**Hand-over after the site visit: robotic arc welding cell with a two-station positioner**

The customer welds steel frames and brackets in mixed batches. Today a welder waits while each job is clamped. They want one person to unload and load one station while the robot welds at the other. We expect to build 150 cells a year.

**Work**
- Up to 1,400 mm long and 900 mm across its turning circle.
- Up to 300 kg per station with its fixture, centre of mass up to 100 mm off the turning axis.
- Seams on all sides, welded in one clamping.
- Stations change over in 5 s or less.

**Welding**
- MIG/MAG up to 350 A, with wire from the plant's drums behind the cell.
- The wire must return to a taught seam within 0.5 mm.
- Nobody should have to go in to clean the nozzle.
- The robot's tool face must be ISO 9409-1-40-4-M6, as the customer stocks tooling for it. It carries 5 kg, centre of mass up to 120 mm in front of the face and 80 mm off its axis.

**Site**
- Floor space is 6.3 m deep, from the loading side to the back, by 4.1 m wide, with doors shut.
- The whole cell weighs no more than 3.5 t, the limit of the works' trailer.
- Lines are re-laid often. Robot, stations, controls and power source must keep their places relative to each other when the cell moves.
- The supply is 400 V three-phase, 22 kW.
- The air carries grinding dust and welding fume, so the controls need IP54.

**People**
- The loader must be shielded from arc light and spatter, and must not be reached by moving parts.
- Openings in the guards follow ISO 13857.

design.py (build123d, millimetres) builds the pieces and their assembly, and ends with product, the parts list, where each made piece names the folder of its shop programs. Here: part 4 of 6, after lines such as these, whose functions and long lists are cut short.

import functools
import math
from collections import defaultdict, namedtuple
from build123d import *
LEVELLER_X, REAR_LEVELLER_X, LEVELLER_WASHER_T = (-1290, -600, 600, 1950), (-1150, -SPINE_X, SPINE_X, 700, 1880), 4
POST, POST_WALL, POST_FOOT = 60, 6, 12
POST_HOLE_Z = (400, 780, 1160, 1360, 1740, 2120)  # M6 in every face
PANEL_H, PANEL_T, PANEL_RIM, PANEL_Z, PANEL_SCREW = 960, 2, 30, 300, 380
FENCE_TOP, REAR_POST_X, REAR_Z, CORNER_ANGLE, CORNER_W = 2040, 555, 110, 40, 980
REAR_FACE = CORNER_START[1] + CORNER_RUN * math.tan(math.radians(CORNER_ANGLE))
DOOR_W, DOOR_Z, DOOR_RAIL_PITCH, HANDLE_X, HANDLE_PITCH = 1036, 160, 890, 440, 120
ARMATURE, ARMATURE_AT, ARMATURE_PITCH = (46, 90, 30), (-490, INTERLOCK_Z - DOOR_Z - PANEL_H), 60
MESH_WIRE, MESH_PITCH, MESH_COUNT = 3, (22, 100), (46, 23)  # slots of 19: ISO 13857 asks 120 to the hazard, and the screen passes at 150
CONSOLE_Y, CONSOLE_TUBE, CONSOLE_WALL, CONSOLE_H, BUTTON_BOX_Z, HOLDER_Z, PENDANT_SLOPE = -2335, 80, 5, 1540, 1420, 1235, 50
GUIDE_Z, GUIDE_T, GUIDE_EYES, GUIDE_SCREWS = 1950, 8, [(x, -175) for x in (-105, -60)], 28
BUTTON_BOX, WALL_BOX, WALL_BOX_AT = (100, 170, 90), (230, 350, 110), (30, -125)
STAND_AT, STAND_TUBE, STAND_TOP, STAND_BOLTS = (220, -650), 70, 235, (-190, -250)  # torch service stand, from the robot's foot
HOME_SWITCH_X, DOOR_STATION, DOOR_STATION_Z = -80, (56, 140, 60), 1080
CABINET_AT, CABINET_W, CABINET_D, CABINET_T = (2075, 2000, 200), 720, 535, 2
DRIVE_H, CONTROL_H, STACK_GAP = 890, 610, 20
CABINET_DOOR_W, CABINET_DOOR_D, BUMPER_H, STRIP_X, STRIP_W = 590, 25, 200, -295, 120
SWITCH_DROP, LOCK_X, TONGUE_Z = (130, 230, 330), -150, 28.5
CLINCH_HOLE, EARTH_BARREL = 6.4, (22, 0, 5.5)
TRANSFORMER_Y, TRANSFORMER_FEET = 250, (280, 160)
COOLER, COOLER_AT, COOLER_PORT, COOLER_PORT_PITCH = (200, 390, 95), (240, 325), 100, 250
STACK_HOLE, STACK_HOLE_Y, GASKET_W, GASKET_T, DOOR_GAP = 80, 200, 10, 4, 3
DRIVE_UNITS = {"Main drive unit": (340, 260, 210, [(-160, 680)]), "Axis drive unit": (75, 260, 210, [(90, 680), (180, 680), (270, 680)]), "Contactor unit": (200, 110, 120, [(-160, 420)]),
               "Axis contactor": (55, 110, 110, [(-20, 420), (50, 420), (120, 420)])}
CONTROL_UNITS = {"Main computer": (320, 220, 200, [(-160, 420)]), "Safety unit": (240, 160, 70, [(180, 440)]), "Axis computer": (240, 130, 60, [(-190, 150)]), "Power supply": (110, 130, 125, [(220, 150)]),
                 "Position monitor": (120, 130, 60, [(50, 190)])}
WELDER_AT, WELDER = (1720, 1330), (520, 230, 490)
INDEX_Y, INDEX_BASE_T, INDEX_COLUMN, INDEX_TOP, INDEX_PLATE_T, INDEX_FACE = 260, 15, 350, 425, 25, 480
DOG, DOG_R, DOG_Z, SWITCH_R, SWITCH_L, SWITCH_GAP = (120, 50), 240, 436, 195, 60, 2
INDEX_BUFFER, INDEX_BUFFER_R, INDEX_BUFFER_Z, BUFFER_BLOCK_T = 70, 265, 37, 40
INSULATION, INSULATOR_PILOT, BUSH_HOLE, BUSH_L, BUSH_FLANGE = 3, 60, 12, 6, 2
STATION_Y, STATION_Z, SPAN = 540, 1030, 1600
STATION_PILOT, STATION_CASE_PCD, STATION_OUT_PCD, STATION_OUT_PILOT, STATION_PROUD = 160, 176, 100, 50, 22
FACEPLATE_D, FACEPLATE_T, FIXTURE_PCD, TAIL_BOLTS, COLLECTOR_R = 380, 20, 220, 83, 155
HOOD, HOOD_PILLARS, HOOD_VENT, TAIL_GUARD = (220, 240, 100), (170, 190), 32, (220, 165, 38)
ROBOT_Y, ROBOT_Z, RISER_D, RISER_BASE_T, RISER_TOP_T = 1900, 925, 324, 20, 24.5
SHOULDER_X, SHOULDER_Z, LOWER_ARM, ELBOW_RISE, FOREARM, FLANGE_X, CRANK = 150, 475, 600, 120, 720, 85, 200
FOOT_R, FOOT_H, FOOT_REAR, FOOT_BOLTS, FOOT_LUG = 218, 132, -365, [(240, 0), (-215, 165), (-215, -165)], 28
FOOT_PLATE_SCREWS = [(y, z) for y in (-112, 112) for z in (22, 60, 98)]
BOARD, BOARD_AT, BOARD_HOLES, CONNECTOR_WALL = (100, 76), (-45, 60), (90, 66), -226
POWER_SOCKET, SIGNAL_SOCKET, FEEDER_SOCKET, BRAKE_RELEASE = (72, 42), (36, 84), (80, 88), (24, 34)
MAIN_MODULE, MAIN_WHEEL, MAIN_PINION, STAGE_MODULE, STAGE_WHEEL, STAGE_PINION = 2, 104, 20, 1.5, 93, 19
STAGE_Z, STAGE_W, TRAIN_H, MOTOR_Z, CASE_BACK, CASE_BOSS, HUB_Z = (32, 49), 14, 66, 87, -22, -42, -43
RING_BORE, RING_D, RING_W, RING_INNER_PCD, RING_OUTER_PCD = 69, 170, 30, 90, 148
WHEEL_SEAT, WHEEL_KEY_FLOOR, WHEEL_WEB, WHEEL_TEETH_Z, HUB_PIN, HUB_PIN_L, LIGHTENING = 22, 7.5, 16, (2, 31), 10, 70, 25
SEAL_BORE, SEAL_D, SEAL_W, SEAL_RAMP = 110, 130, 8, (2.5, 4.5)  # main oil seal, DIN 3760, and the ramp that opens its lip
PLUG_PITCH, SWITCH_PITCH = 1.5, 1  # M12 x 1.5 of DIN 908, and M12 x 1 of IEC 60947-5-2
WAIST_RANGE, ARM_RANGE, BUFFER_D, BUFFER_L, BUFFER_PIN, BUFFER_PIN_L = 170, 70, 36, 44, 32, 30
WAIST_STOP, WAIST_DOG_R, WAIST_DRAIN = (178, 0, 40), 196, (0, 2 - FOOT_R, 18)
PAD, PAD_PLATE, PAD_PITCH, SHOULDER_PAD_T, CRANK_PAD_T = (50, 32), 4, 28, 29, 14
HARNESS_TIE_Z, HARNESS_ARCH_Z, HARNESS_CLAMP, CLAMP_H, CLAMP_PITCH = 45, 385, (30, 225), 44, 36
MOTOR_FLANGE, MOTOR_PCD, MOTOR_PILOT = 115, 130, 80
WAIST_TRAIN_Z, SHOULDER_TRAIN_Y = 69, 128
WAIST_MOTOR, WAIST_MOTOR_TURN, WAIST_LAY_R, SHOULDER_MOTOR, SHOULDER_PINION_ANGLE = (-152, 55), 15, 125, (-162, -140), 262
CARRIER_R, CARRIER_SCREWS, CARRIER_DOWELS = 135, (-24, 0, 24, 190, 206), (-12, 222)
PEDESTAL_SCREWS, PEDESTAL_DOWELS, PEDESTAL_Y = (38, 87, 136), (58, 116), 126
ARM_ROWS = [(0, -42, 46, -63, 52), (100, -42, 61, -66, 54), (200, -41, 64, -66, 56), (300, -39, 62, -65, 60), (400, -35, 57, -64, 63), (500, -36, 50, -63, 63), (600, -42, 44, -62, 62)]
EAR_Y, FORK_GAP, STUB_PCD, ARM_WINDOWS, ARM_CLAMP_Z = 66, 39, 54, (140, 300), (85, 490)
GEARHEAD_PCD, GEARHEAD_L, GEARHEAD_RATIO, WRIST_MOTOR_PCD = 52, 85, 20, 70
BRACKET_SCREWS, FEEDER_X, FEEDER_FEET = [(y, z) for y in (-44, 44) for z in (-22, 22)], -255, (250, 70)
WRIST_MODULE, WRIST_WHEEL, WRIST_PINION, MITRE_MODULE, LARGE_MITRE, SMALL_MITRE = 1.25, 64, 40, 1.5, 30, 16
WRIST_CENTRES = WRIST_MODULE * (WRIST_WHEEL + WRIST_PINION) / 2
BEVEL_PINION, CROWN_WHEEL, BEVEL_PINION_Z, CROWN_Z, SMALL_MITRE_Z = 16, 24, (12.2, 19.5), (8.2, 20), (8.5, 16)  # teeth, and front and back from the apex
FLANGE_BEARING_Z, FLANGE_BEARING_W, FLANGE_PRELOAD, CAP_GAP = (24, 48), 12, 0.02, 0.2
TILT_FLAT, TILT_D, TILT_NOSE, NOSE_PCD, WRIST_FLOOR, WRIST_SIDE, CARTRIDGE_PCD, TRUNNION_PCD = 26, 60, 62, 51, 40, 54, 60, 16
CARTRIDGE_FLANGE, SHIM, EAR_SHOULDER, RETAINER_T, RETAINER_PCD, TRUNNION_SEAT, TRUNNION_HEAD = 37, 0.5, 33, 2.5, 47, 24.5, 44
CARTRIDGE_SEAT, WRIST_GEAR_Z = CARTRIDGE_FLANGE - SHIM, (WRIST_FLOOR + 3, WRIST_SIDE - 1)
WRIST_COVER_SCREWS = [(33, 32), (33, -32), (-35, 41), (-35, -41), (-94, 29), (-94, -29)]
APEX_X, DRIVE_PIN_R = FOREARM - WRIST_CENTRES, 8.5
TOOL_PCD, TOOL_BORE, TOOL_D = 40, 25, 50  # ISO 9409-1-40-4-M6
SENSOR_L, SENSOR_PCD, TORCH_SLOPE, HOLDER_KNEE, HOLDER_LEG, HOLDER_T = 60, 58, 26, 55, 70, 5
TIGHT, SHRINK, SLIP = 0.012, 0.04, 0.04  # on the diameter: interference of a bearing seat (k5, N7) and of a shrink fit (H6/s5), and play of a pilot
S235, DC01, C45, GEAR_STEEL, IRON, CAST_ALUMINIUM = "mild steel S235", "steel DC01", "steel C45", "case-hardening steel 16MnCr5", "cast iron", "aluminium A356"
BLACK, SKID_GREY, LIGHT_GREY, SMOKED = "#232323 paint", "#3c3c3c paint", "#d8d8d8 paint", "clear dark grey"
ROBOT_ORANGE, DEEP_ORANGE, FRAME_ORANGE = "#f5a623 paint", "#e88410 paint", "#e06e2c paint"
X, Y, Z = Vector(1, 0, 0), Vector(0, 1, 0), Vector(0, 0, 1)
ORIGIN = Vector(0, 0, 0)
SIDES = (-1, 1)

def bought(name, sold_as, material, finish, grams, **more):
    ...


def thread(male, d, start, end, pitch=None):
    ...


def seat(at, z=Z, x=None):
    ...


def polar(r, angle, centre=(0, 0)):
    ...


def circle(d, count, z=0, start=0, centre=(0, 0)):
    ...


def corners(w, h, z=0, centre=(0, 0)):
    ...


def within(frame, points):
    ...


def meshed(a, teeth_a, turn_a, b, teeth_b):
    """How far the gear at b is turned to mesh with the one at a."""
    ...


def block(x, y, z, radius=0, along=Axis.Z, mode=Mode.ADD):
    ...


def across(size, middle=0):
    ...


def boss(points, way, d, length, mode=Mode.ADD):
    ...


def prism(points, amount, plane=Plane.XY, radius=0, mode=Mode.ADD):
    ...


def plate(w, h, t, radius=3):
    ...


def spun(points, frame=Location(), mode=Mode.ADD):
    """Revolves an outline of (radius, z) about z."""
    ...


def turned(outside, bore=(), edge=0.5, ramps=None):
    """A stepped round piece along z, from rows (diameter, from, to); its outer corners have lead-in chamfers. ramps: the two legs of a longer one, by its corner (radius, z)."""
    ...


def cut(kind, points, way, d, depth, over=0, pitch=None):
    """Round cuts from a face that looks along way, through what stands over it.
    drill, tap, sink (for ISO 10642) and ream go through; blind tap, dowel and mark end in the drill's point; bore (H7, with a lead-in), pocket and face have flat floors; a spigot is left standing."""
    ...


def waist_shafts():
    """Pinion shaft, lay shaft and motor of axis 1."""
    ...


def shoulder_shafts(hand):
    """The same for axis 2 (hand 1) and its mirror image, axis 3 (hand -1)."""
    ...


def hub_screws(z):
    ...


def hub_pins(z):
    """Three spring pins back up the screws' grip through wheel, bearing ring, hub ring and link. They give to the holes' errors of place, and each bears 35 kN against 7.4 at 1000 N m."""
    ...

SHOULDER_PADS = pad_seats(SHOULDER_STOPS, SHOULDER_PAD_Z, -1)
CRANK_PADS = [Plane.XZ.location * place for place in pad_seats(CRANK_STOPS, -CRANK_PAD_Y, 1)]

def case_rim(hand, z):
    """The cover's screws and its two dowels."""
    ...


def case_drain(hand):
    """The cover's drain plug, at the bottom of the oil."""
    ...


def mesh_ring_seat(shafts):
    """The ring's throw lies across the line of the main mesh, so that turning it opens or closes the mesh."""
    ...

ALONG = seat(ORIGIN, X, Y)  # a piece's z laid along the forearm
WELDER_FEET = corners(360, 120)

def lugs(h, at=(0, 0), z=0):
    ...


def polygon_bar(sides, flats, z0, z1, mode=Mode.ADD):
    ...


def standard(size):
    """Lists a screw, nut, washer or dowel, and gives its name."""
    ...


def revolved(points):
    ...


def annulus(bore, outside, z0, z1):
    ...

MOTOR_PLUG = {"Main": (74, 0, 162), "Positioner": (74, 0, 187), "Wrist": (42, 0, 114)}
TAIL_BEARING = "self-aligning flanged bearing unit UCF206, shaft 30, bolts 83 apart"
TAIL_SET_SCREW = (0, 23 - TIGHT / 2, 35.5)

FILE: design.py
@bought("Tail bearing housing", TAIL_BEARING, IRON, FRAME_ORANGE, 780)
def make_tail_bearing_housing():
    with BuildPart() as housing:
        plate(108, 108, 13, 12)
        boss([ORIGIN], Z, 80, 31)
        spun([(0, 0), (22.55, 0), (22.55, 9.95), (27.05, 9.95), (27.05, 26.05), (22.55, 26.05), (22.55, 31), (0, 31)], mode=Mode.SUBTRACT)
        cut("drill", corners(TAIL_BOLTS, TAIL_BOLTS), -Z, BUSH_HOLE, 13)
    return housing.part


@bought("Tail bearing insert", TAIL_BEARING, "bearing steel 100Cr6", "ground steel", 320)
def make_tail_bearing_insert():
    with BuildPart() as insert:
        spun([(15, 2), (22.5, 2), (22.5, 10), (27, 10), (27, 26), (22.5, 26), (22.5, 40), (15, 40)])
        cut("tap", [TAIL_SET_SCREW], Y, 6, 9)
    return insert.part


@bought("Current collector", "welding current collector 400 A, sprung copper-graphite brush in an insulated flanged holder", "copper", "copper", 550)
def make_current_collector():
    with BuildPart() as collector:
        turned([(10, -75, -55), (36, -55, 10), (28, 10, STATION_PROUD + INSULATION)])
        block(across(40), across(72), (0, 5), 8)
        cut("drill", circle(56, 2, 0, 90), -Z, 6.6, 5)
    return collector.part


@bought("Insulating bush", "flanged insulating bush for M10, glass-epoxy G10", "glass-epoxy laminate", "green plastic", 1.3)
def make_insulating_bush():
    with BuildPart() as bush:
        turned([(BUSH_HOLE - 0.2, 0.2 - BUSH_L, 0), (22, 0, BUSH_FLANGE)], [(10.2, 0.2 - BUSH_L, BUSH_FLANGE)], 0)
    return bush.part


@bought("Index buffer", "cellular polyurethane crane buffer 70 x 70 with stud M12, 500 J at 24 kN", "polyurethane foam", "black rubber", 250, threads=[thread(True, 12, (0, 0, 0), (0, 0, -35))])
def make_index_buffer():  # the loaded table brings 435 J at full speed
    with BuildPart() as buffer:
        turned([(12, -35, 0), (INDEX_BUFFER, 0, INDEX_BUFFER)], edge=1)
    return buffer.part


def proximity_switch(name):
    @bought(name, "inductive safety switch M12 x 1, 24 V, two channels, IP68", "brass", "nickel", 40, threads=[thread(True, 12, (0, 0, -50), (0, 0, -1), SWITCH_PITCH)])
    def make_proximity_switch():  # z = 0 is the face that senses
        return revolved([(0, -SWITCH_L), (5, -SWITCH_L), (5, -50), (6, -50), (6, -1), (5, -1), (5, 0), (0, 0)])


proximity_switch("Station switch")
proximity_switch("Home switch")


def pillar(d, flats, length):
    with BuildPart() as standoff:
        polygon_bar(6, flats, 0, length)
        cut("blind tap", [Z * length], Z, d, 2.4 * d)
        if d == 6:
            boss([ORIGIN], -Z, d, 8)
        else:
            cut("blind tap", [ORIGIN], -Z, d, 2.4 * d)
    return standoff.part


@bought("Hood pillar", "hexagon standoff M6 x 100, male and female", "steel", "zinc steel", 65, threads=[thread(True, 6, (0, 0, 0), (0, 0, -8))])
def make_hood_pillar():
    return pillar(6, 10, HOOD[2])


@bought("Board pillar", "hexagon standoff M3 x 20, female", "brass", "nickel", 4)
def make_board_pillar():
    return pillar(3, 5.5, 20)


@bought("Hole plug", "rubber hole plug 22", "rubber EPDM", "#e06e2c plastic", 2)
def make_hole_plug():
    return revolved([(9.5, -7), (11.3, -7), (11.3, 0), (13, 0), (12.5, 1), (0, 1), (0, 0), (9.5, 0)])

@bought("Hood vent", "snap-in filter vent cap for a 32 mm hole in 2 mm sheet", "LDPE", "#e06e2c plastic", 14)
def make_hood_vent():
    r = HOOD_VENT / 2
    with BuildPart() as vent:
        spun([(r - 1.5, -7), (r - 0.5, -7), (r + 0.4, -PANEL_T), (r, -PANEL_T), (r, 0), (24, 0), (24, 22), (20, 26), (0, 26), (0, 24), (r - 1.5, 24)])
        with PolarLocations(0, 3, angular_range=180):
            Box(60, 4, 20, mode=Mode.SUBTRACT)
    return vent.part


def tube_plug(size, wall):  # its ribs, a millimetre larger than the bore, are drawn as one band, pressed in
    bore = size - 2 * wall
    with BuildPart() as plug:
        plate(size, size, 4, 2 * wall)
        block(across(bore + 0.04), across(bore + 0.04), (-14, 0), wall + 0.02)
        block(across(bore - 4), across(bore - 4), (-14, 0), wall - 1, mode=Mode.SUBTRACT)
    return plug.part


@bought("Post cap", "ribbed square tube plug 60 x 60", "LDPE", "#555555 plastic", 20)
def make_post_cap():
    return tube_plug(POST, POST_WALL)


@bought("Console cap", "ribbed square tube plug 80 x 80", "LDPE", "black plastic", 32)
def make_console_cap():
    return tube_plug(CONSOLE_TUBE, CONSOLE_WALL)


def levelling_screw(height):
    with BuildPart() as screw:
        spun([(0, 0), (33, 0), (33, 5), (14, 12), (10, 12), (10, height), (0, height)])
        polygon_bar(6, 14, height, height + 12)
    return screw.part


@bought("Levelling screw", "levelling foot M20 x 80, steel plate 66", "steel", "zinc steel", 405, threads=[thread(True, 20, (0, 0, 12), (0, 0, 92))])
def make_levelling_screw():
    return levelling_screw(92)


@bought("Levelling washer", "large washer ISO 7093, 21 x 60 x 4", "steel", "zinc steel", 78)
def make_levelling_washer():
    return revolved(annulus(21, 60, 0, LEVELLER_WASHER_T))


@bought("Long levelling screw", "levelling foot M20 x 160, steel plate 66", "steel", "blackened steel", 600, threads=[thread(True, 20, (0, 0, 12), (0, 0, 172))])
def make_long_levelling_screw():
    return levelling_screw(172)


@bought("Wing mesh", "welded steel guard mesh, wire 3, slots 19 x 97, 1000 x 2260", S235, BLACK, 7050)
def make_wing_mesh():
    uprights, crossers = ([(k - (n - 1) / 2) * pitch for k in range(n)] for n, pitch in zip(MESH_COUNT, MESH_PITCH))
    with BuildPart() as mesh:
        boss([(x, -1130, MESH_WIRE / 2) for x in uprights], Y, MESH_WIRE, 2260)
        boss([(-500, y, 1.25 * MESH_WIRE) for y in crossers], X, MESH_WIRE, 1000)
    return mesh.part


def hinge_leaf(side):
    block((side * 5.5, side * 25), (0, 3), (-30, 30))
    block((0, side * 6), (0.5, 3), (0, -side * 30))
    boss([(0, 5, 0)], Z * -side, 10, 30)


def butt_hinge(word, finish):
    sold_as = f"weld-on butt hinge 60 x 50, coated with the {word.lower()}"

    @bought(f"{word} hinge fixed leaf", sold_as, S235, finish, 60)
    def make_hinge_fixed_leaf():
        with BuildPart() as leaf:
            hinge_leaf(1)
            boss([(0, 5, 0)], Z, 5, 31)
            boss([(0, 5, 30.1)], Z, 8, 2)
        return leaf.part

    @bought(f"{word} hinge moving leaf", sold_as, S235, finish, 50)
    def make_hinge_moving_leaf():
        with BuildPart() as leaf:
            hinge_leaf(-1)
            boss([(0, 5, 0)], Z, 5.1, 30, Mode.SUBTRACT)
        return leaf.part


butt_hinge("Gate", BLACK)
butt_hinge("Cabinet", LIGHT_GREY)


@bought("Door handle", "bow handle 120, tapped M6", "PA6", "black plastic", 60)
def make_door_handle():
    with BuildPart() as handle:
        block(across(20), across(HANDLE_PITCH + 20), (0, 45), 8, Axis.X)
        block(across(20), across(HANDLE_PITCH - 20), (-10, 32), 8, Axis.X, Mode.SUBTRACT)
        boss(circle(HANDLE_PITCH, 2, 0, 90), Z, 18, 10)
        cut("blind tap", circle(HANDLE_PITCH, 2, 0, 90), -Z, 6, 12)
    return handle.part


@bought("Door interlock", "magnetic guard lock 500 N with latching magnet, escape release and two-channel coded door switch, 24 V", "PA6", "black plastic", 900)
def make_door_interlock():  # without power, or by a button inside the cell, it lets go to the 30 N of its latching magnet
    w, h, t = ARMATURE
    pole = across(w, REAR_POST_X + ARMATURE_AT[0])
    with BuildPart() as lock:
        block((-20, pole[1]), across(230), (0, 20), 4)
        block(pole, across(h), (PANEL_T + t - POST, 0))
        cut("drill", circle(200, 2, 0, 90), -Z, 6.6, 20)
    return lock.part


@bought("Door armature", "armature plate 46 x 90 with coded actuator, on its spacer, for the magnetic guard lock", "steel", "zinc steel", 420)
def make_door_armature():
    with BuildPart() as armature:
        plate(*ARMATURE)
        cut("blind tap", circle(ARMATURE_PITCH, 2, 0, 90), -Z, 6, 12)
    return armature.part


CURTAIN_Z = (POST_HOLE_Z[0], POST_HOLE_Z[4])


@bought("Light curtain", "safety light curtain bar, type 4, 1800 mm, 24 V (sender or receiver)", "aluminium", BLACK, 2600)
def make_light_curtain():
    with BuildPart() as bar:
        block(across(40), (150, 1990), (0, 32), 4, Axis.Y)
        cut("drill", [(0, z) for z in CURTAIN_Z], -Z, 6.6, 32)
    return bar.part


def lugged_case(w, h, d, hole=5.5):
    block(across(w), across(h), (0, d), 5)
    block(across(30), across(h + 40), (0, 2), 4)
    cut("drill", lugs(h), -Z, hole, 2)


def cabinet_unit(name, sold_as, grams):
    w, h, d, _ = {**DRIVE_UNITS, **CONTROL_UNITS}[name]

    @bought(name, sold_as, "steel and electronics", "zinc steel", grams)
    def make_unit():
        with BuildPart() as unit:
            lugged_case(w, h, d - 12)
            for side in SIDES:  # rows of keyed plugs
                block(across(w - 24), across(18, side * (h / 2 - 22)), (d - 12, d))
        return unit.part


for row in (("Main drive unit", "six-axis servo drive with rectifier and braking resistor, 400 V, 3 x 12 A and 3 x 4 A peak, logic and brake supply 24 V", 14000),
            ("Axis drive unit", "single-axis servo drive with resolver input and battery-backed turn counter, 400 V, 12 A peak, logic 24 V", 3200),
            ("Axis contactor", "safety contactor pair with mirror contacts, brake relay and brake release button, 400 V 12 A, coils 24 V", 800),
            ("Contactor unit", "contactor unit with two motor contactors, brake relay and fuses, 400 V 25 A", 2400),
            ("Main computer", "robot main computer, 24 V 60 W", 5500),
            ("Safety unit", "programmable safety controller, 24 V, two channels: 24 inputs, 6 timed outputs, pendant socket and fieldbus", 900),
            ("Axis computer", "axis computer with Ethernet and resolver links, 24 V 15 W", 1100),
            ("Position monitor", "safe position monitor for six resolver axes, two channels, PL d, with safe zones for tool and elbow and a reference switch input, 24 V 8 W", 600),
            ("Power supply", "power supply 24 V 20 A, fused", 1600)):
    cabinet_unit(*row)


@bought("Distribution box", "terminal enclosure 400 V with earth bar and a 32 A safety contactor pair for the welder", "steel", BLACK, 6500)
def make_distribution_box():
    with BuildPart() as box:
        lugged_case(*WALL_BOX)
        boss([(0, WALL_BOX[1] / 2, WALL_BOX[2] / 2)], Y, 44, 16)
        block(across(WALL_BOX[0] - 16), across(WALL_BOX[1] - 16), (WALL_BOX[2], WALL_BOX[2] + 3), 4)  # its door and two catches
        boss(circle(WALL_BOX[1] / 2, 2, WALL_BOX[2], 90, (28 - WALL_BOX[0] / 2, 0)), Z, 20, 7)
    return box.part


@bought("Supply isolator", "enclosed main switch 400 V 63 A with padlockable handle, and breakers of 32 A and 16 A under a flap", "steel", BLACK, 6000)
def make_supply_isolator():  # outside the guard, back to back with the distribution box; its handle is 1660 above the floor
    depth = WALL_BOX[2]
    with BuildPart() as box:
        lugged_case(*WALL_BOX)
        block(across(90), across(90, 45), (depth, depth + 6), 8)
        block(across(16), across(80, 45), (depth + 6, depth + 36), 4)
        cut("drill", [(8, 70, depth + 22)], X, 9, 16)
        block(across(140), across(70, -85), (depth, depth + 12), 4)
    return box.part


def door_station(word, sold_as, keyed):
    depth = DOOR_STATION[2]

    @bought(f"{word} door station", sold_as, "PC", "black plastic", 320)
    def make_door_station():
        with BuildPart() as box:
            lugged_case(*DOOR_STATION, 6.6)
            boss([(0, y, depth) for y in (-4, -44)[:1 + keyed]], Z, 30, 10)
            if keyed:
                block(across(3), across(22, -44), (depth + 10, depth + 32))
        return box.part
    bought(f"{word} stop button", sold_as, "PA6", "#c02020 plastic", 40)(lambda: revolved(STOP_BUTTON))


STOP_BUTTON = [(0, 0), (15, 0), (15, 14), (22, 16), (22, 24), (14, 30), (0, 31)]
door_station("Inner", "control station 24 V with emergency stop and pre-reset button", False)
door_station("Outer", "control station 24 V with emergency stop, reset button and key switch, whose key comes out only when it is off", True)


@bought("Transformer", "three-phase transformer 4.2 kVA, 200 to 600 V in, with thermal cut-out", "steel and copper", "grey paint", 38000)
def make_transformer():
    with BuildPart() as transformer:
        plate(310, 190, 4)
        block(across(260), across(60), (4, 230))
        boss([(x, 0, 50) for x in (-88, 0, 88)], Z, 86, 134)
        cut("drill", corners(*TRANSFORMER_FEET), -Z, 5.5, 4)
    return transformer.part


@bought("Heat exchanger", "air-to-air cabinet heat exchanger IP54, 12 W/K, with its gasket and a blower for each of its two separate air ways, 24 V 20 W", "aluminium", LIGHT_GREY, 4500)
def make_heat_exchanger():  # with the walls it takes 350 W off at 15 K
    with BuildPart() as cooler:
        lugged_case(*COOLER)
        cut("pocket", circle(COOLER_PORT_PITCH, 2, 0, 90), -Z, COOLER_PORT, 30)  # the cabinet's air
        with Locations(*circle(COOLER_PORT_PITCH, 2, COOLER[2], 90)), GridLocations(0, 16, 1, 6):  # the shop's air
            Box(150, 8, 20, mode=Mode.SUBTRACT)
    return cooler.part


def door_gasket(word, height):
    size = Vector(CABINET_DOOR_W, height - BUMPER_H - 10)

    @bought(f"{word} door gasket", "self-adhesive closed-cell rubber strip 10 x 4, laid as a frame", "rubber EPDM", "black rubber", round(size.X + size.Y) / 50)
    def make_door_gasket():  # the door's rim presses it down by a quarter
        with BuildPart() as gasket:
            plate(size.X, size.Y, GASKET_T, 1)
            block(across(size.X - 2 * GASKET_W), across(size.Y - 2 * GASKET_W), (0, GASKET_T), mode=Mode.SUBTRACT)
        return gasket.part


door_gasket("Drive", DRIVE_H)
door_gasket("Control", CONTROL_H)


@bought("Stack sleeve", "rubber lead-through sleeve for two 80 mm holes, 20 apart", "rubber EPDM", "black rubber", 110)
def make_stack_sleeve():  # the stack squeezes it by a tenth
    with BuildPart() as duct:
        turned([(STACK_HOLE + 0.6, -5, -1.1), (100, -1.1, STACK_GAP + 1.1), (STACK_HOLE + 0.6, STACK_GAP + 1.1, STACK_GAP + 5)], [(STACK_HOLE - 10, -5, STACK_GAP + 5)], 1)
    return duct.part


@bought("Grommet", "snap-in membrane cable grommet IP54 for a 30 mm hole in 2 mm sheet", "rubber EPDM", "black rubber", 5)
def make_grommet():  # without the membrane, which closes round the cables that pierce it
    return revolved([(12, -5), (14.5, -5), (15.4, -2), (15, -2), (15, 0), (18, 0), (18, 2), (12, 2)])


@bought("Cable bush", "push-in cable grommet for a 30 mm hole in a thick wall", "rubber EPDM", "black rubber", 8)
def make_cable_bush():
    return revolved([(12, -16), (15.3, -16), (15.3, 0), (18, 0), (18, 2), (12, 2)])


@bought("Sleeve grommet", "push-in cable grommet for a 42 mm bore", "rubber NBR", "black rubber", 8)
def make_sleeve_grommet():
    return revolved([(18, -12), (21.3, -12), (21.3, 0), (25, 0), (25, 2), (18, 2)])


@bought("Beam grommet", "push-in cable grommet for a 50 mm hole in a thick wall", "rubber NBR", "black rubber", 14)
def make_beam_grommet():
    return revolved([(22, -20), (25.3, -20), (25.3, 0), (30, 0), (30, 2), (22, 2)])


@bought("Harness grommet", "split rubber cable grommet 34 x 76, which grips the harness", "rubber NBR", "black rubber", 24)
def make_harness_grommet():
    with BuildPart() as grommet:
        plate(34.6, 77.2, 10, 9)
        block(across(30), across(20), (0, 10), 3, mode=Mode.SUBTRACT)
    return grommet.part


@bought("Earth stud", "weld-on earth stud M6 x 10 with a contact flange", S235, "copper", 5, threads=[thread(True, 6, (0, 0, 2), (0, 0, 12))])
def make_earth_stud():
    return revolved([(0, 0), (9, 0), (9, 2), (3, 2), (3, 12), (0, 12)])


@bought("Cable lug", "tinned cable lug M6 for 6 mm2", "copper", "tin", 2)
def make_cable_lug():
    with BuildPart() as terminal:
        spun(annulus(6.4, 12, 2, 3))
        block((4, 12), across(5), (2, 3))
        boss([EARTH_BARREL], -X, 6.4, 13)
    return terminal.part


@bought("Toothed washer", "serrated lock washer DIN 6798 A 6.4 x 11 x 0.7", "spring steel", "zinc steel", 0.4)
def make_toothed_washer():  # drawn pressed flat
    return revolved(annulus(6.4, 11, 0, 0.7))


PANEL_THREAD = [thread(True, 22, (0, 0, 0), (0, 0, -14), 1)]
PANEL_NECK = [(0, -35), (9, -35), (9, -14), (11, -14), (11, 0)]  # without the contact blocks that clip on behind the nut


@bought("Emergency stop", "emergency stop button 22 mm, two break contacts", "PA6", "#c02020 plastic", 60, threads=PANEL_THREAD)
def make_emergency_stop():
    return revolved(PANEL_NECK + [(16, 0), (16, 16), (26, 18), (26, 26), (16, 33), (0, 34)])


def rotary_switch(dial, grip=None):
    with BuildPart() as switch:
        spun(PANEL_NECK + [(dial / 2, 0), (dial / 2, 10), (0, 10)])
        thick, wide = grip or (12, dial - 4)
        block(across(thick), across(wide), (10, 30), thick / 3)
    return switch.part


@bought("Mains switch", "rotary isolator 22 mm, three poles, 400 V 25 A", "PA6", "#c02020 plastic", 140, threads=PANEL_THREAD)
def make_mains_switch():
    return rotary_switch(64)


@bought("Mode switch", "key selector switch 22 mm, 24 V, whose key comes out in each position", "PA6", "white plastic", 70, threads=PANEL_THREAD)
def make_mode_switch():
    return rotary_switch(56, (3, 26))


@bought("Brake release", "brake release switch 22 mm, 24 V: it is turned to one of six axes, and frees that brake while it is pressed", "PA6", "black plastic", 70, threads=PANEL_THREAD)
def make_brake_release():
    return rotary_switch(30)


@bought("Signal socket", "keyed circular socket M22 with its plug, 19 poles, 60 V 5 A", "brass", "nickel", 150, threads=PANEL_THREAD)
def make_signal_socket():
    return revolved(PANEL_NECK + [(15, 0), (15, 22), (12, 24), (12, 50), (8, 58), (0, 58)])


@bought("Power socket", "keyed circular socket M40 with its plug, 32 poles and earth, 630 V 10 A", "brass", "nickel", 420, threads=[thread(True, 40, (0, 0, 0), (0, 0, -14), 1.5)])
def make_power_socket():
    return revolved([(0, -35), (18, -35), (18, -14), (20, -14), (20, 0), (25, 0), (25, 22), (21, 24), (21, 50), (12, 58), (0, 58)])


SWING_HANDLE = "cabinet swing handle, quarter turn, 22 mm, whose lever locks in its housing"


@bought("Lock housing", SWING_HANDLE, "zinc", "black paint", 120, threads=PANEL_THREAD)
def make_lock_housing():
    with BuildPart() as housing:
        plate(34, 200, 6, 12)
        boss([ORIGIN], -Z, 22, 14)
        cut("drill", [Z * 6], Z, 14.06, 20)
    return housing.part


@bought("Lock lever", SWING_HANDLE, "zinc", "black paint", 100)
def make_lock_lever():  # it swings out of the housing before it turns; only the turn is a joint
    with BuildPart() as lever:
        turned([(18, -TONGUE_Z, -14.05), (14, -14.05, 6.05)], edge=0)
        block(across(26), across(180), (6.05, 16), 10)
        block(across(8), across(8), (-TONGUE_Z - 2.8, -TONGUE_Z))
        cut("blind tap", [Z * (-TONGUE_Z - 2.8)], -Z, 6, 12)
    return lever.part


@bought("Lock tongue", "cam tongue 70 for a cabinet lock, square 8", "steel", "zinc steel", 30)
def make_lock_tongue():
    with BuildPart() as tongue:
        block((-70, 10), across(20), (0, 3), 5)
        prism([(-9, 0), (-3, -1.5), (3, -1.5), (9, 0)], 9, Plane.YZ.offset(-66))  # the ramp that draws the door in
        block(across(8.1), across(8.1), (0, 3), mode=Mode.SUBTRACT)
    return tongue.part


def panel_nut(d, flats):
    with BuildPart() as nut:
        polygon_bar(6, flats, 0, 5)
        boss([ORIGIN], Z, d, 5, Mode.SUBTRACT)
    return nut.part


@bought("Large panel nut", "panel nut M40 x 1.5", "brass", "nickel", 24, threads=[thread(False, 40, (0, 0, 0), (0, 0, 5), 1.5)])
def make_large_panel_nut():
    return panel_nut(40, 46)


@bought("Panel nut", "panel nut M22 x 1", "brass", "nickel", 8, threads=[thread(False, 22, (0, 0, 0), (0, 0, 5), 1)])
def make_panel_nut():
    return panel_nut(22, 27)


STATION_BOX = "operator station 24 V with emergency stop, start buttons and signal lamp"


@bought("Button box", STATION_BOX, "PC", "#dcdcdc plastic", 600)
def make_button_box():
    with BuildPart() as box:
        lugged_case(*BUTTON_BOX)
    return box.part


@bought("Station stop button", STATION_BOX, "PA6", "#c02020 plastic", 40)
def make_station_stop_button():
    return revolved(STOP_BUTTON)


@bought("Start button", STATION_BOX, "PA6", "#40a060 plastic", 20)
def make_start_button():
    return revolved([(0, 0), (15, 0), (15, 9), (11, 12), (0, 12)])


@bought("Signal lamp", STATION_BOX, "PC", "#7a7420 plastic", 180)
def make_signal_lamp():
    return revolved([(0, 0), (24, 0), (24, 50), (21, 54), (21, 104), (23, 106), (23, 165), (18, 172), (0, 172)])


PENDANT = "teach pendant with touch screen, joystick, enabling switch and emergency stop, 24 V"


@bought("Pendant", PENDANT, "PC-ABS", "#3a3c42 plastic", 1100)
def make_pendant():
    with BuildPart() as pendant:
        block((-100, 110), (0, 195), (0, 45), 16, None)
        boss([(115, 98, 0)], Z, 120, 52)
        boss([(120, 80, 52)], Z, 22, 30)
        boss([(110, 132, 52)], Z, 32, 18)
    return pendant.part


@bought("Pendant screen", PENDANT, "glass", "white plastic", 200)
def make_pendant_screen():
    with BuildPart() as screen:
        block((-82, 52), (28, 168), (45, 46), 4)
    return screen.part


POWER_SOURCE = "MIG/MAG welding power source 400 A, 400 V three-phase"


@bought("Welder case", POWER_SOURCE, "steel", "#ee7a14 paint", 42000)
def make_welder_case():
    with BuildPart() as case:
        block((-WELDER[0] / 2, WELDER[0] / 2 - 10), across(WELDER[1]), (0, WELDER[2]), 22, Axis.X)
        cut("blind tap", WELDER_FEET, -Z, 8, 14)
    return case.part


@bought("Welder front", POWER_SOURCE, "ABS", "#303434 plastic", 1500)
def make_welder_front():
    with BuildPart() as front:
        block(across(WELDER[1] - 10), (5, WELDER[2] - 5), (0, 14), 18)
        for z in range(140, 340, 24):
            block(across(160), across(10, z), (8, 14), mode=Mode.SUBTRACT)
    return front.part


@bought("Welder panel", POWER_SOURCE, "PC", "#9aa0a0 plastic", 200)
def make_welder_panel():
    with BuildPart() as panel:
        block(across(190), (385, 465), (14, 16), 5)
        boss([(x, 420, 16) for x in (-55, 55)], Z, 26, 12)
    return panel.part


@bought("Welder handle", POWER_SOURCE, "PA6", "black plastic", 200)
def make_welder_handle():
    with BuildPart() as handle:
        prism([(-92, 0), (-74, 0), (-58, 30), (58, 30), (74, 0), (92, 0), (70, 48), (-70, 48)], 24, Plane.YZ.offset(-12), 3)
    return handle.part


FEEDER_MOTOR = seat((-10, 33, 70), -X, Z)


@bought("Wire feeder", "robot wire feed unit, four rolls, wire 0.8 to 1.2, on an insulating foot", "aluminium", "#d4d8e0 paint", 4200)
def make_wire_feeder():
    with BuildPart() as feeder:
        plate(285, 110, 14, 6)
        block((-10, 140), across(130), (14, 170), 14, Axis.Y)
        block((-140, -10), (-65, 0), (14, 185), 14, Axis.Y)
        boss([(140, 0, 110)], X, 46, 35)  # torch socket
        boss([(105, -20, 170)], Z, 40, 22)
        cut("blind tap", corners(*FEEDER_FEET), -Z, 6, 10)
        cut("blind tap", within(FEEDER_MOTOR, circle(80, 2)), -X, 5, 10)
    return feeder.part


@bought("Feeder motor", "wire feed gearmotor 42 V 90 W with encoder", "steel", "#3a3428 paint", 1600)
def make_feeder_motor():
    with BuildPart() as case:
        spun([(0, 0), (31, 0), (31, 115), (24, 128), (0, 128)])
        plate(94, 24, 4, 8)
        cut("drill", circle(80, 2), -Z, 5.5, 4)
    return case.part


@bought("Collision sensor", "torch collision sensor with cut-off switch, flange ISO 9409-1-40-4-M6", "aluminium", "aluminium", 650)
def make_collision_sensor():
    with BuildPart() as sensor:
        turned([(TOOL_BORE - SLIP, -4, 0), (62, 0, 14), (76, 14, SENSOR_L)], edge=1.5)
        cut("drill", circle(TOOL_PCD, 4, 0, 45), -Z, 6.6, 10)
        cut("pocket", circle(TOOL_PCD, 4, SENSOR_L, 45), Z, 11, SENSOR_L - 10)
        cut("dowel", [(0, TOOL_PCD / 2, 0)], -Z, 6, 10)
        cut("blind tap", circle(SENSOR_PCD, 4, SENSOR_L, 45), Z, 5, 10)
    return sensor.part


TORCH_NECK = [(0, 0, 40), (0, 0, 85), (0, -72, 247)]  # the swan neck, from the holder
TORCH_AIM = (Vector(TORCH_NECK[2]) - Vector(TORCH_NECK[1])).normalized()


@bought("Welding torch", "robot MIG torch 400 A, 24 degree swan neck, gas cooled", "brass and polymer", "#e8e8e8 plastic", 1100)
def make_welding_torch():
    with BuildPart() as torch:
        turned([(26, -110, -40), (30, -40, 0), (58, 0, 6), (28, 6, 42)], edge=1)
        with BuildLine() as neck:
            FilletPolyline(*TORCH_NECK, radius=120)
        with BuildSketch(Plane.XY.offset(TORCH_NECK[0][2])):
            Circle(9)
        sweep(path=neck.wire())
        spun([(0, -60), (12, -60), (12, 0), (8, 22), (3, 22), (3, 25), (0, 25)], seat(TORCH_NECK[2], TORCH_AIM))  # gas nozzle and contact tip
        cut("drill", circle(46, 2), -Z, 5.5, 6)
    return torch.part


@bought("Torch cleaner", "torch service unit with nozzle reamer, wire cutter, spray and tool-point gauge, 24 V", "aluminium", "#b4b6bc paint", 9000, threads=[thread(False, 36, (105, 0, -50), (105, 0, -35), 3)])
def make_torch_cleaner():
    with BuildPart() as unit:
        block((-75, 160), across(90), (0, 10), 8)
        spun([(0, 10), (34, 10), (34, 35), (24, 45), (0, 45)], Pos(-42, 0, 0))  # spray cup
        block((60, 150), across(80), (-50, 95), 6)  # reamer and its clamp
        boss([(105, 0, 95)], Z, 44, 25)
        boss([(105, 0, -50)], Z, 36, 15, Mode.SUBTRACT)
        block((150, 245), across(100), (35, 160), 8)  # wire cutter
        block((160, 185), (10, 40), (160, 260))
        block((40, 190), (-50, 60), (260, 300), 12)  # yoke of the gauge
        block((75, 150), (-70, 25), (260, 300), 12, mode=Mode.SUBTRACT)
        cut("drill", circle(44, 2, 0, 90), -Z, 9, 10)
    return unit.part


@bought("Spray bottle", "bottle of anti-spatter fluid, 1 litre", "HDPE", "#58b870 plastic", 900, threads=[thread(True, 36, (0, 0, 0), (0, 0, 12), 3)])
def make_spray_bottle():
    return revolved([(0, -170), (42, -170), (47, -165), (47, -30), (20, -10), (20, 0), (18, 0), (18, 12), (0, 12)])


@bought("Work frame", "tacked tube frame on fixture end plates", S235, "steel", 26000, prop=True)
def make_work_frame():  # the work, behind the screen
    with BuildPart() as work:
        block(across(SPAN - 20), across(180), across(40), 4, Axis.X)
        for x in (-520, 0, 520):
            block(across(480, x), across(100), across(40), mode=Mode.SUBTRACT)
        for side in SIDES:
            block((side * SPAN / 2, side * (SPAN / 2 - 10)), across(270), across(90), 8, Axis.X)
            cut("drill", [(side * SPAN / 2, k * FIXTURE_PCD / 2, 0) for k in SIDES], X * side, 13.5, 10)
    return work.part


# ======== Putting it together ========
# Screws and nuts of the robot and the positioner are set in thread locker, which isn't listed as a join
PLACES, BODIES = defaultdict(list), defaultdict(list, frame=[])
JOINS, JOINTS, LOOPS, COUPLES, DRIVES, SPRINGS, STOPS, ANCHORED, PLUGS, EARTHS = [], [], [], [], [], [], [], [], {}, {}

POSITIONER = Pos(0, INDEX_Y, 0)
CABINET = Pos(*CABINET_AT) * Rot(0, 0, 90)
ROBOT = Pos(0, ROBOT_Y, ROBOT_Z) * Rot(0, 0, -90)
SHOULDER = ROBOT * Pos(SHOULDER_X, 0, SHOULDER_Z)
ELBOW = SHOULDER * Pos(0, 0, LOWER_ARM)
UPPER = ELBOW * Pos(0, 0, ELBOW_RISE)
WRIST = UPPER * Pos(FOREARM, 0, 0)
FLANGE = WRIST * Pos(FLANGE_X, 0, 0)
WIRE_GUIDE = Pos(-REAR_POST_X - POST / 2, REAR_FACE - POST / 2, GUIDE_Z)
HOME_SWITCH = Vector(STAND_AT[0] + HOME_SWITCH_X, STAND_AT[1], STAND_TOP + SWITCH_L / 2)
DOOR_STATIONS = {"Inner": seat((REAR_POST_X, REAR_FACE - POST, DOOR_STATION_Z), -Y, X), "Outer": seat((-REAR_POST_X, REAR_FACE, DOOR_STATION_Z), Y, -X)}
CLAMP_Y = -SHOULDER_TRAIN_Y - CASE_BACK
FLIP = Rot(180, 0, 0)


def aimed(frame, way):
    return tuple(round(v, 6) for v in (frame * Pos(Vector(way))).position - frame.position)


class Bench:
    """One group of the order of assembly. What is put on it is placed in its frame and moves with its body."""

    def __init__(self, name, frame=Location(), body="frame", steps=None):
        self.name, self.frame, self.body, self.steps = name, frame, body, [] if steps is None else steps

    def at(self, frame=Location(), body=None):
        return Bench(self.name, self.frame * frame, body or self.body, self.steps)

    def aside(self, name, frame=Location(), body=None):
        return Bench(name, self.frame * frame, body or self.body)

    def copy(self, piece, place=Location(), body=None):
        PLACES[piece].append(self.frame * place)
        BODIES[body or self.body].append(name := f"{piece}-{len(PLACES[piece])}")
        return name

    def step(self, names, way, travel):
        """way: where they come from, or a list of moves."""
        moves = {"path": [aimed(self.frame, move) for move in way]} if isinstance(way, list) else {"from": aimed(self.frame, way), "travel": travel}
        self.steps.append({"put": names, **(moves if self.steps else {})})
        return names

    def put(self, piece, place=Location(), way=Z, travel=150, **joins):
        name = self.step([self.copy(piece, place)], way, travel)[0]
        join(name, **joins)
        return name

    def several(self, piece, places, way=Z, travel=150, **joins):
        names = self.step([self.copy(piece, place) for place in places], way, travel)
        for name in names:
            join(name, **joins)
        return names

    def unit(self, parts, place=Location(), way=Z, travel=150):
        """The parts of one bought unit, each with its body."""
        return self.step([self.copy(piece, place, body) for piece, body in parts.items()], way, travel)

    def screws(self, size, points, way=Z, room=14, **joins):
        length = float(size.partition("x")[2] or 10)
        return self.several(standard(size), [seat(Vector(p), way) for p in points], way, length + room, **joins)

    def screws_inside(self, size, points, way, path):
        """Screws that are brought in one by one, along path(point)."""
        for p in map(Vector, points):
            self.put(standard(size), seat(p, way), path(p))

    def bearing(self, code, place, way, housing, turning, travel=120):
        """Presses a ball or roller bearing into its housing, and gives its inner ring."""
        outer, inner = self.unit({f"Outer ring {code}": None, f"Inner ring {code}": turning}, place, way, travel)
        join(outer, press=housing)
        return inner

    def mount(self, group, way=Z, travel=300):
        self.steps.append({"group": group.name, "steps": group.steps})
        self.step(["@" + group.name], way, travel)


def join(name, **joins):
    for kind, others in joins.items():
        JOINS.extend([name, other, kind] for other in ([others] if isinstance(others, str) else others))


def hinge(name, on, frame, way=Z, moves=None, **more):
    JOINTS.append({"name": name, "type": "hinge", "on": on, "moves": moves or name, "at": tuple(frame.position), "axis": aimed(frame, way), **more})


def stop(joint, at, *between):
    STOPS.append({"joint": joint, "at": at, "between": list(between)})


def geared(name, on, frame, drive, between, way=Z, **more):
    """A shaft on a hinge of its own, which follows another."""
    hinge(name, on, frame, way)
    COUPLES.append({"follows": name, "drive": drive, "between": between, **more})


def motor(bench, size, joint, rated, peak, speed, plug=0, rotor_turn=0, **more):
    """Screws a servo motor to the face z = 0 of the bench, and gives its rotor."""
    fixed = [bench.copy(f"{size} motor {part}", Rot(0, 0, plug)) for part in ("stator", "brake", "resolver")]
    rotor = bench.copy(f"{size} motor rotor", Rot(0, 0, rotor_turn), f"{joint} rotor")
    bench.step(fixed + [rotor], Z, 300)
    bench.screws(*(("ISO4762 M8x25", circle(MOTOR_PCD, 4, 12, 45)) if size != "Wrist" else ("ISO4762 M5x16", circle(WRIST_MOTOR_PCD, 4, 8, 45))))
    DRIVES.append({"joint": joint, "by": [fixed[0], rotor], "rated": rated, "peak": peak, "speed": speed, "brake": True, **more})
    PLUGS[joint] = bench.frame * Rot(0, 0, plug) * Pos(*MOTOR_PLUG[size])
    return rotor


def sealed_housing(bench, piece, place=Location()):
    """A main gear housing with its oil seal, lip toward the oil, built aside. Gives the group and the housing."""
    group = bench.aside(piece.lower(), place)
    housing = group.put(piece)
    group.put("Shaft seal 110", Pos(0, 0, CASE_BOSS + SEAL_W) * FLIP, -Z, press=housing)
    return group, housing


def stop_pads(bench, piece, places):
    pads = []
    for place in places:
        pads.append(bench.at(place).put(piece, travel=20))
        bench.at(place).screws("ISO7380 M5x12", circle(PAD_PITCH, 2, PAD_PLATE), room=30)
    return pads


def dowel_pair(bench, d, length, points, host, way=Z):
    """A diamond pin and a round dowel: the first gives along the line between them."""
    loose, fixed = map(Vector, points)
    bench.screws(f"ISO2338 {d}x{length}", [fixed], way, press=host)
    bench.put(f"Diamond pin {d}", seat(loose, way, fixed - loose), way, length + 14, press=host)


def main_bearing(bench, housing, output, shafts):
    bench.at(body=output).put("Hub ring")
    bench.put("Mesh ring", mesh_ring_seat(shafts), glue=housing)
    bench.unit({"Main bearing outer ring": None, "Main bearing inner ring": output})
    bench.screws("ISO4762 M8x30", circle(RING_OUTER_PCD, 6, -10))


def gear_train(bench, joint, housing, output, link, shafts, sense):
    """Main bearing, main wheel and both shafts. Gives what the motor meshes with."""
    main_bearing(bench, housing, output, shafts)
    lower_rings = [bench.bearing(code, Pos(*at, -14), Z, housing, f"{joint} {word} shaft") for word, code, at in zip(("pinion", "lay"), ("NUP204", "6204"), shafts)]
    driver = bench.at(body=output).put("Main wheel")
    bench.at(body=output).several("Spring pin", [Pos(*p) for p in hub_pins(WHEEL_WEB - HUB_PIN_L)], press=link)
    bench.at(body=output).screws("ISO4762 M8x75", hub_screws(WHEEL_WEB))  # class 12.9
    stages = [("pinion", "Pinion shaft", "Long spacer", MAIN_WHEEL, MAIN_PINION, -sense), ("lay", "Lay shaft", "Short spacer", STAGE_WHEEL, STAGE_PINION, -1)]
    drive, centre, turn, top_rings = joint, (0, 0), 0, []
    for (word, piece, spacer, wheel, pinion, sign), at, z, lower in zip(stages, shafts, STAGE_Z, lower_rings):
        body, turn = f"{joint} {word} shaft", meshed(centre, wheel, turn, at, pinion)
        group = bench.aside(body, Pos(*at, 0) * Rot(0, 0, turn), body)
        shaft = group.put(piece, press=lower)
        group.put("Key 6", Pos(WHEEL_KEY_FLOOR, 0, z + 0.5), X, 30)
        stage = group.put("Stage wheel", Pos(0, 0, z), press=shaft)
        group.put(spacer, Pos(0, 0, z + STAGE_W))
        bench.mount(group, Z, 150)
        geared(body, bench.body, group.frame, drive, [shaft, driver], ratio=sign * wheel / pinion)
        top_rings.append((at, body, shaft))
        drive, centre, driver = body, at, stage
    for at, body, shaft in top_rings:
        join(bench.unit({"Outer ring 6204": None, "Inner ring 6204": body}, Pos(*at, TRAIN_H))[1], press=shaft)
    return drive, driver, meshed(centre, STAGE_WHEEL, turn, shafts[2], STAGE_PINION)


def train_motor(bench, joint, at, mesh, plug, flange_turn=0):
    drive, wheel, turn = mesh
    seated = bench.at(Pos(*at, MOTOR_Z) * Rot(0, 0, flange_turn))
    rotor = motor(seated, "Main", joint, 490, 1000, 120, plug, turn - flange_turn)  # 4.2 N m x 125 x 0.94
    geared(f"{joint} rotor", bench.body, seated.frame, drive, [rotor, wheel], ratio=-STAGE_WHEEL / STAGE_PINION)


def panel_part(bench, piece, place, thick, nut="Panel nut"):
    """A switch or socket with its nut."""
    seated = bench.at(place)
    seated.put(piece, travel=60)
    seated.put(nut, Pos(0, 0, -thick - 5), -Z, 40)


def earth_stud(bench, name, metal, place):
    """One end of an earth lead, which leaves along x."""
    stud = bench.at(place)
    stud.put("Earth stud", travel=20, weld=metal)
    stud.put("Cable lug", travel=20)  # lug and nut go on later, with the wiring; the stud is masked for coating
    stud.put("Toothed washer", Pos(0, 0, 3), travel=20)
    stud.screws("ISO4032 M6", [Z * 3.7])
    EARTHS[name] = stud.frame * Pos(*EARTH_BARREL)


def build_foot(robot):
    foot = robot.put("Foot")
    robot.screws("ISO4762 M16x50", [(*p, FOOT_LUG) for p in FOOT_BOLTS])
    robot.put("End buffer", Pos(*WAIST_STOP), press=foot)
    robot.put("Oil plug", seat(WAIST_DRAIN, -Y), -Y, 30)
    back = robot.aside("connector plate", seat((FOOT_REAR, 0, 0), -X, -Y))
    back.put("Connector plate")
    panel_part(back, "Power socket", Pos(*POWER_SOCKET, 3), 3, "Large panel nut")
    for piece, at in (("Signal socket", SIGNAL_SOCKET), ("Signal socket", FEEDER_SOCKET), ("Brake release", BRAKE_RELEASE)):  # the two sockets are keyed differently
        panel_part(back, piece, Pos(*at, 3), 3)
    back.several("Board pillar", [Pos(*p) for p in corners(*BOARD_HOLES, -20, BOARD_AT)], -Z)
    back.screws("ISO7380 M3x8", corners(*BOARD_HOLES, 3, BOARD_AT))
    back.put("Measuring board", Pos(*BOARD_AT, -20) * FLIP, -Z)
    back.screws("ISO7380 M3x8", corners(*BOARD_HOLES, -21.6, BOARD_AT), -Z)
    robot.mount(back, -X, 100)
    robot.screws("ISO7380 M6x12", [(FOOT_REAR - 3, *p) for p in FOOT_PLATE_SCREWS], -X)
    robot.put("Face seal", Pos(0, 0, FOOT_H - 5), press=foot)

def build_waist(robot):
    train, shafts = robot.at(Pos(0, 0, WAIST_TRAIN_Z), "waist"), waist_shafts()
    hinge("waist", "frame", ROBOT, range=[-WAIST_RANGE, WAIST_RANGE])
    group, carrier = sealed_housing(train, "Gear carrier")
    train.mount(group)
    for s in SIDES:
        stop("waist", s * WAIST_RANGE, carrier, "End buffer-1")
    mesh = gear_train(train, "waist", carrier, "frame", "Foot-1", shafts, -1)
    tube = train.at(body="frame").put("Cable sleeve", press="Main wheel-1")
    dowel_pair(train, 6, 20, [(*polar(CARRIER_R, a), TRAIN_H - 11) for a in CARRIER_DOWELS], carrier)

    top = robot.aside("waist", body="waist")
    table = top.put("Turntable", Pos(0, 0, WAIST_TRAIN_Z))
    sides = {hand: seat((SHOULDER_X, -hand * SHOULDER_TRAIN_Y, SHOULDER_Z), Y * -hand, X) for hand in (1, -1)}
    for s in SIDES:
        dowel_pair(top, 6, 20, [(x, s * PEDESTAL_Y, WAIST_TRAIN_Z + MOTOR_Z - 11) for x in PEDESTAL_DOWELS], table)
    cases = {}
    group, cases[1] = sealed_housing(top, "Shoulder gear case", sides[1])
    pads = stop_pads(group, "Shoulder pad", SHOULDER_PADS)
    top.mount(group)
    clamp = top.at(seat((HARNESS_CLAMP[0], CLAMP_Y, HARNESS_CLAMP[1]), Y, X))
    clamp.put("Harness clamp")
    clamp.screws("ISO4762 M6x55", circle(CLAMP_PITCH, 2, CLAMP_H))
    group, cases[-1] = sealed_housing(top, "Crank gear case", sides[-1])
    top.mount(group)
    top.screws("ISO4762 M12x30", [(x, s * PEDESTAL_Y, WAIST_TRAIN_Z + TRAIN_H + 12) for x in PEDESTAL_SCREWS for s in SIDES], -Z)
    robot.mount(top)
    train.screws("ISO4762 M12x40", [(*polar(CARRIER_R, a), MOTOR_Z) for a in CARRIER_SCREWS])
    train.put("Shaft seal 50", Pos(0, 0, MOTOR_Z - 8), press=table)
    train.at(body="frame").put("Sleeve grommet", Pos(0, 0, MOTOR_Z + 4), travel=30, press=tube)
    train.put("Oil plug", Pos(-90, -150, MOTOR_Z), travel=30)
    train_motor(train, "waist", shafts[2], mesh, 270, WAIST_MOTOR_TURN)

    # With both at their forward ends the wrist meets the foot, and at their rear ends the feeder's bracket meets the waist motor: the controller's work zones keep them off.
    hinge("shoulder", "waist", SHOULDER, Y, "lower arm", range=[-ARM_RANGE, ARM_RANGE])
    hinge("elbow", "waist", SHOULDER, Y, "crank", range=[-65, ARM_RANGE])  # the controller counts this range from the lower arm, which stands upright here
    lever = robot.aside("crank", Pos(SHOULDER_X, 0, SHOULDER_Z), "crank")
    crank = lever.put("Crank")
    rear_pad, _ = stop_pads(lever, "Crank pad", CRANK_PADS)
    robot.mount(lever, -X, 400)
    arm = robot.at(body="lower arm").put("Lower arm", Pos(SHOULDER_X, 0, SHOULDER_Z), travel=400)
    stop("elbow", ARM_RANGE, arm, rear_pad)
    for s, pad in zip(SIDES, pads):
        stop("shoulder", s * ARM_RANGE, arm, pad)
    robot.at(body="lower arm").several("Harness grommet", [seat((SHOULDER_X + ARM_ROWS[0][1], 0, SHOULDER_Z + z), X, Y) for z in ARM_WINDOWS], -X, 30, press=arm)
    for hand, joint, output, link, piece in ((1, "shoulder", "lower arm", arm, "Shoulder gear cover"), (-1, "elbow", "crank", crank, "Crank gear cover")):
        side, shafts = robot.at(sides[hand], "waist"), shoulder_shafts(hand)
        mesh = gear_train(side, joint, cases[hand], output, link, shafts, -hand)
        dowel_pair(side, 6, 20, case_rim(hand, TRAIN_H - 11)[1], cases[hand])
        side.put(piece)
        side.screws("ISO4762 M6x20", case_rim(hand, TRAIN_H + 10)[0])
        side.several("Oil plug", [Pos(0, 0, TRAIN_H + 27), Pos(case_drain(hand))])
        train_motor(side, joint, shafts[2], mesh, -90 * hand)


def gearmotor(bench, joint, place, rated, peak, plug, **more):
    """A wrist motor on its gearhead, built aside. Gives the group and the output shaft."""
    group = bench.aside(f"{joint} gearmotor", place, "upper arm")
    _, output, sun = group.unit({"Gearhead case": None, "Gearhead output": f"{joint} drive", "Gearhead input": f"{joint} rotor"})
    rotor = motor(group.at(Pos(0, 0, GEARHEAD_L)), "Wrist", joint, rated, peak, 280, plug, **more)
    join(sun, press=rotor)  # the gearhead's own clamp hub grips the shaft
    geared(f"{joint} rotor", "upper arm", group.frame, f"{joint} drive", [sun, output], ratio=GEARHEAD_RATIO, unit=True)
    return group, output


def cartridge(bench, name, frame, shaft_piece, mitre_piece, turn, way):
    """A shaft in its bearing cartridge with a mitre gear on its end, built aside. Gives the group, the shaft and the gear."""
    group = bench.aside(name, frame)
    housing = group.put("Bearing cartridge")
    rings = [group.bearing("6804", Pos(0, 0, z), side, housing, name, 30) for z, side in ((24.5, -Z), (33, Z))]
    turning = group.at(Rot(0, 0, turn), name)
    shaft = turning.put(shaft_piece, way=way, travel=60, press=rings)
    return group, shaft, turning.put(mitre_piece, way=-Z, travel=30, press=shaft)


def fit_cartridge(bench, group, frame):
    seated = bench.at(frame)
    seated.put("Cartridge shim", Pos(0, 0, CARTRIDGE_SEAT))
    seated.mount(group, Z, 120)
    seated.screws("ISO10642 M3x8", circle(CARTRIDGE_PCD, 3, WRIST_FLOOR))


def build_wrist():
    """Gives the group, and the two long shafts with their places."""
    wrist = Bench("wrist", WRIST, "forearm")
    hinge("bend", "forearm", WRIST, Y, "tilt body", range=[-115, 115])
    hinge("twist", "tilt body", WRIST, X, "flange", range=[-300, 300], after={"bend": 0, "shoulder": 0, "elbow": 0})
    housing = wrist.put("Wrist housing")
    apex = Vector(-WRIST_CENTRES, 0, 0)
    neck, ears = seat(apex, -X, Z), {s: seat(ORIGIN, Y * s, X) for s in SIDES}
    wheel_turn = {1: 0, -1: 180 / BEVEL_PINION}
    cross_turn = {s: meshed((0, 0), WRIST_WHEEL, wheel_turn[s], (-WRIST_CENTRES, 0), WRIST_PINION) - 180 for s in SIDES}
    long_turn = {s: 90 * s - cross_turn[s] + 180 / teeth for s, teeth in ((1, LARGE_MITRE), (-1, SMALL_MITRE))}

    shafts, bend_shaft, bend_mitre = cartridge(wrist, "bend shaft", neck, "Bend shaft", "Large mitre gear", long_turn[1], Z)
    for piece, z, way in (("Thrust bush", 0, -Z), ("Shaft bush", APEX_X + 52, Z)):
        shafts.at(body="bend shaft").put(piece, Pos(0, 0, z), way, 30, press=bend_shaft)
    inner = shafts.at(Rot(0, 0, long_turn[-1]), "twist shaft")
    twist_shaft = inner.put("Twist shaft", travel=780)
    twist_mitre = inner.put("Small mitre gear", way=-Z, travel=30, press=twist_shaft)
    fit_cartridge(wrist, shafts, neck)

    wrist.at(body="tilt body").put("Tilt body", ALONG, X, 120)
    for s, joint, mitre, long_mitre in ((1, "bend", "Large mitre gear", bend_mitre), (-1, "twist", "Small mitre gear", twist_mitre)):
        cross, ear, turning = seat(apex, Y * s, -X), wrist.at(ears[s]), "tilt body" if s > 0 else "twist wheel"
        group, pinion, cross_mitre = cartridge(wrist, f"{joint} pinion", cross, f"{joint.title()} pinion", mitre, cross_turn[s], Z)
        fit_cartridge(wrist, group, cross)
        if s > 0:
            ear.at(body=turning).put("Trunnion spacer", Pos(0, 0, TILT_FLAT))
        else:  # the wheel turns in the housing by bend plus 1.5 times twist
            pinned = ear.aside("twist spindle", Rot(0, 0, wheel_turn[s]), "twist spindle")  # pressed together on the bench, it slides in through the ear
            spindle = pinned.put("Twist spindle")
            join(pinned.unit({"Outer ring 6902": "tilt body", "Inner ring 6902": None}, Pos(0, 0, TILT_FLAT - 6.5), -Z)[1], press=spindle)
            bevel_pinion = pinned.put("Bevel pinion", way=-Z, travel=30, press=spindle)
            ear.mount(pinned, Z, 100)
            hinge(turning, "forearm", ear.frame)
            LOOPS.append({"between": [turning, pinned.body], "at": tuple(within(pinned.frame, [(DRIVE_PIN_R, 0, EAR_SHOULDER - 2)])[0]), "axis": aimed(ear.frame, Z)})
        ring = ear.bearing("6805", Pos(0, 0, EAR_SHOULDER), Z, housing, turning)
        ear.put("Bearing retainer", Pos(0, 0, WRIST_FLOOR))
        ear.screws("ISO10642 M3x8", circle(RETAINER_PCD, 3, WRIST_FLOOR + RETAINER_T))
        dowelled = ear.aside(f"{joint} wheel", Rot(0, 0, wheel_turn[s]), turning)
        wheel = dowelled.put(f"{joint.title()} wheel", press=ring)
        if s > 0:  # the bend wheel's pilot centres it, and spring pins give to their holes' errors of place
            dowelled.several("Small spring pin", [seat(p, -Z) for p in circle(TRUNNION_PCD, 4, TRUNNION_SEAT + 6, 45)], -Z, 26, press=wheel)
        else:
            dowelled.screws("ISO2338 4x24", circle(2 * DRIVE_PIN_R, 4, WRIST_GEAR_Z[1]), -Z, press=wheel)
        ear.mount(dowelled, Z, 100)
        if s > 0:
            ear.at(body=turning).screws("ISO4762 M4x25", circle(TRUNNION_PCD, 4, TRUNNION_HEAD))
        geared(f"{joint} pinion", "forearm", WRIST * cross, "bend" if s > 0 else "twist wheel", [pinion, wheel], ratio=-WRIST_WHEEL / WRIST_PINION)
        geared(f"{joint} shaft", "forearm", WRIST * neck, f"{joint} pinion", [long_mitre, cross_mitre], -Z, ratio=1)
        ear.put("Wrist cover", Pos(0, 0, WRIST_SIDE))
        ear.screws("ISO7380 M3x8", [(*p, WRIST_SIDE + 3) for p in WRIST_COVER_SCREWS])

    nose = wrist.aside("flange shaft", ALONG, "flange")
    shaft = nose.put("Flange shaft")
    nose.put("Mitre shim", Pos(0, 0, CROWN_Z[1]), -Z, 30)
    crown = nose.put("Crown wheel", way=-Z, travel=30, press=shaft)
    for z in FLANGE_BEARING_Z:
        join(nose.unit({"Outer ring 7004": "tilt body", "Inner ring 7004": None}, Pos(0, 0, z))[1], press=shaft)
        if z == FLANGE_BEARING_Z[0]:
            nose.put("Inner flange spacer", Pos(0, 0, z + FLANGE_BEARING_W))
            nose.at(body="tilt body").put("Outer flange spacer", Pos(0, 0, z + FLANGE_BEARING_W))
    nose.put("Key 5", Pos(4, 0, 61.5), X, 30)
    wrist.mount(nose, X, 100)
    geared("twist spindle", "tilt body", WRIST * ears[-1], "twist", [bevel_pinion, crown], ratio=-CROWN_WHEEL / BEVEL_PINION)
    front = wrist.at(ALONG, "tilt body")
    cap = front.put("Nose cap")
    front.screws("ISO7380 M3x12", circle(NOSE_PCD, 4, 68.5, 45))
    front.put("Shaft seal 25", Pos(0, 0, 61.5), press=cap)
    front = front.at(body="flange")
    front.put("Tool flange")
    front.put("End washer", Pos(0, 0, 76))
    front.screws("ISO7380 M5x12", [Z * 77.5])
    return wrist, {"bend": (bend_shaft, neck * Rot(0, 0, long_turn[1])), "twist": (twist_shaft, neck * Rot(0, 0, long_turn[-1]))}
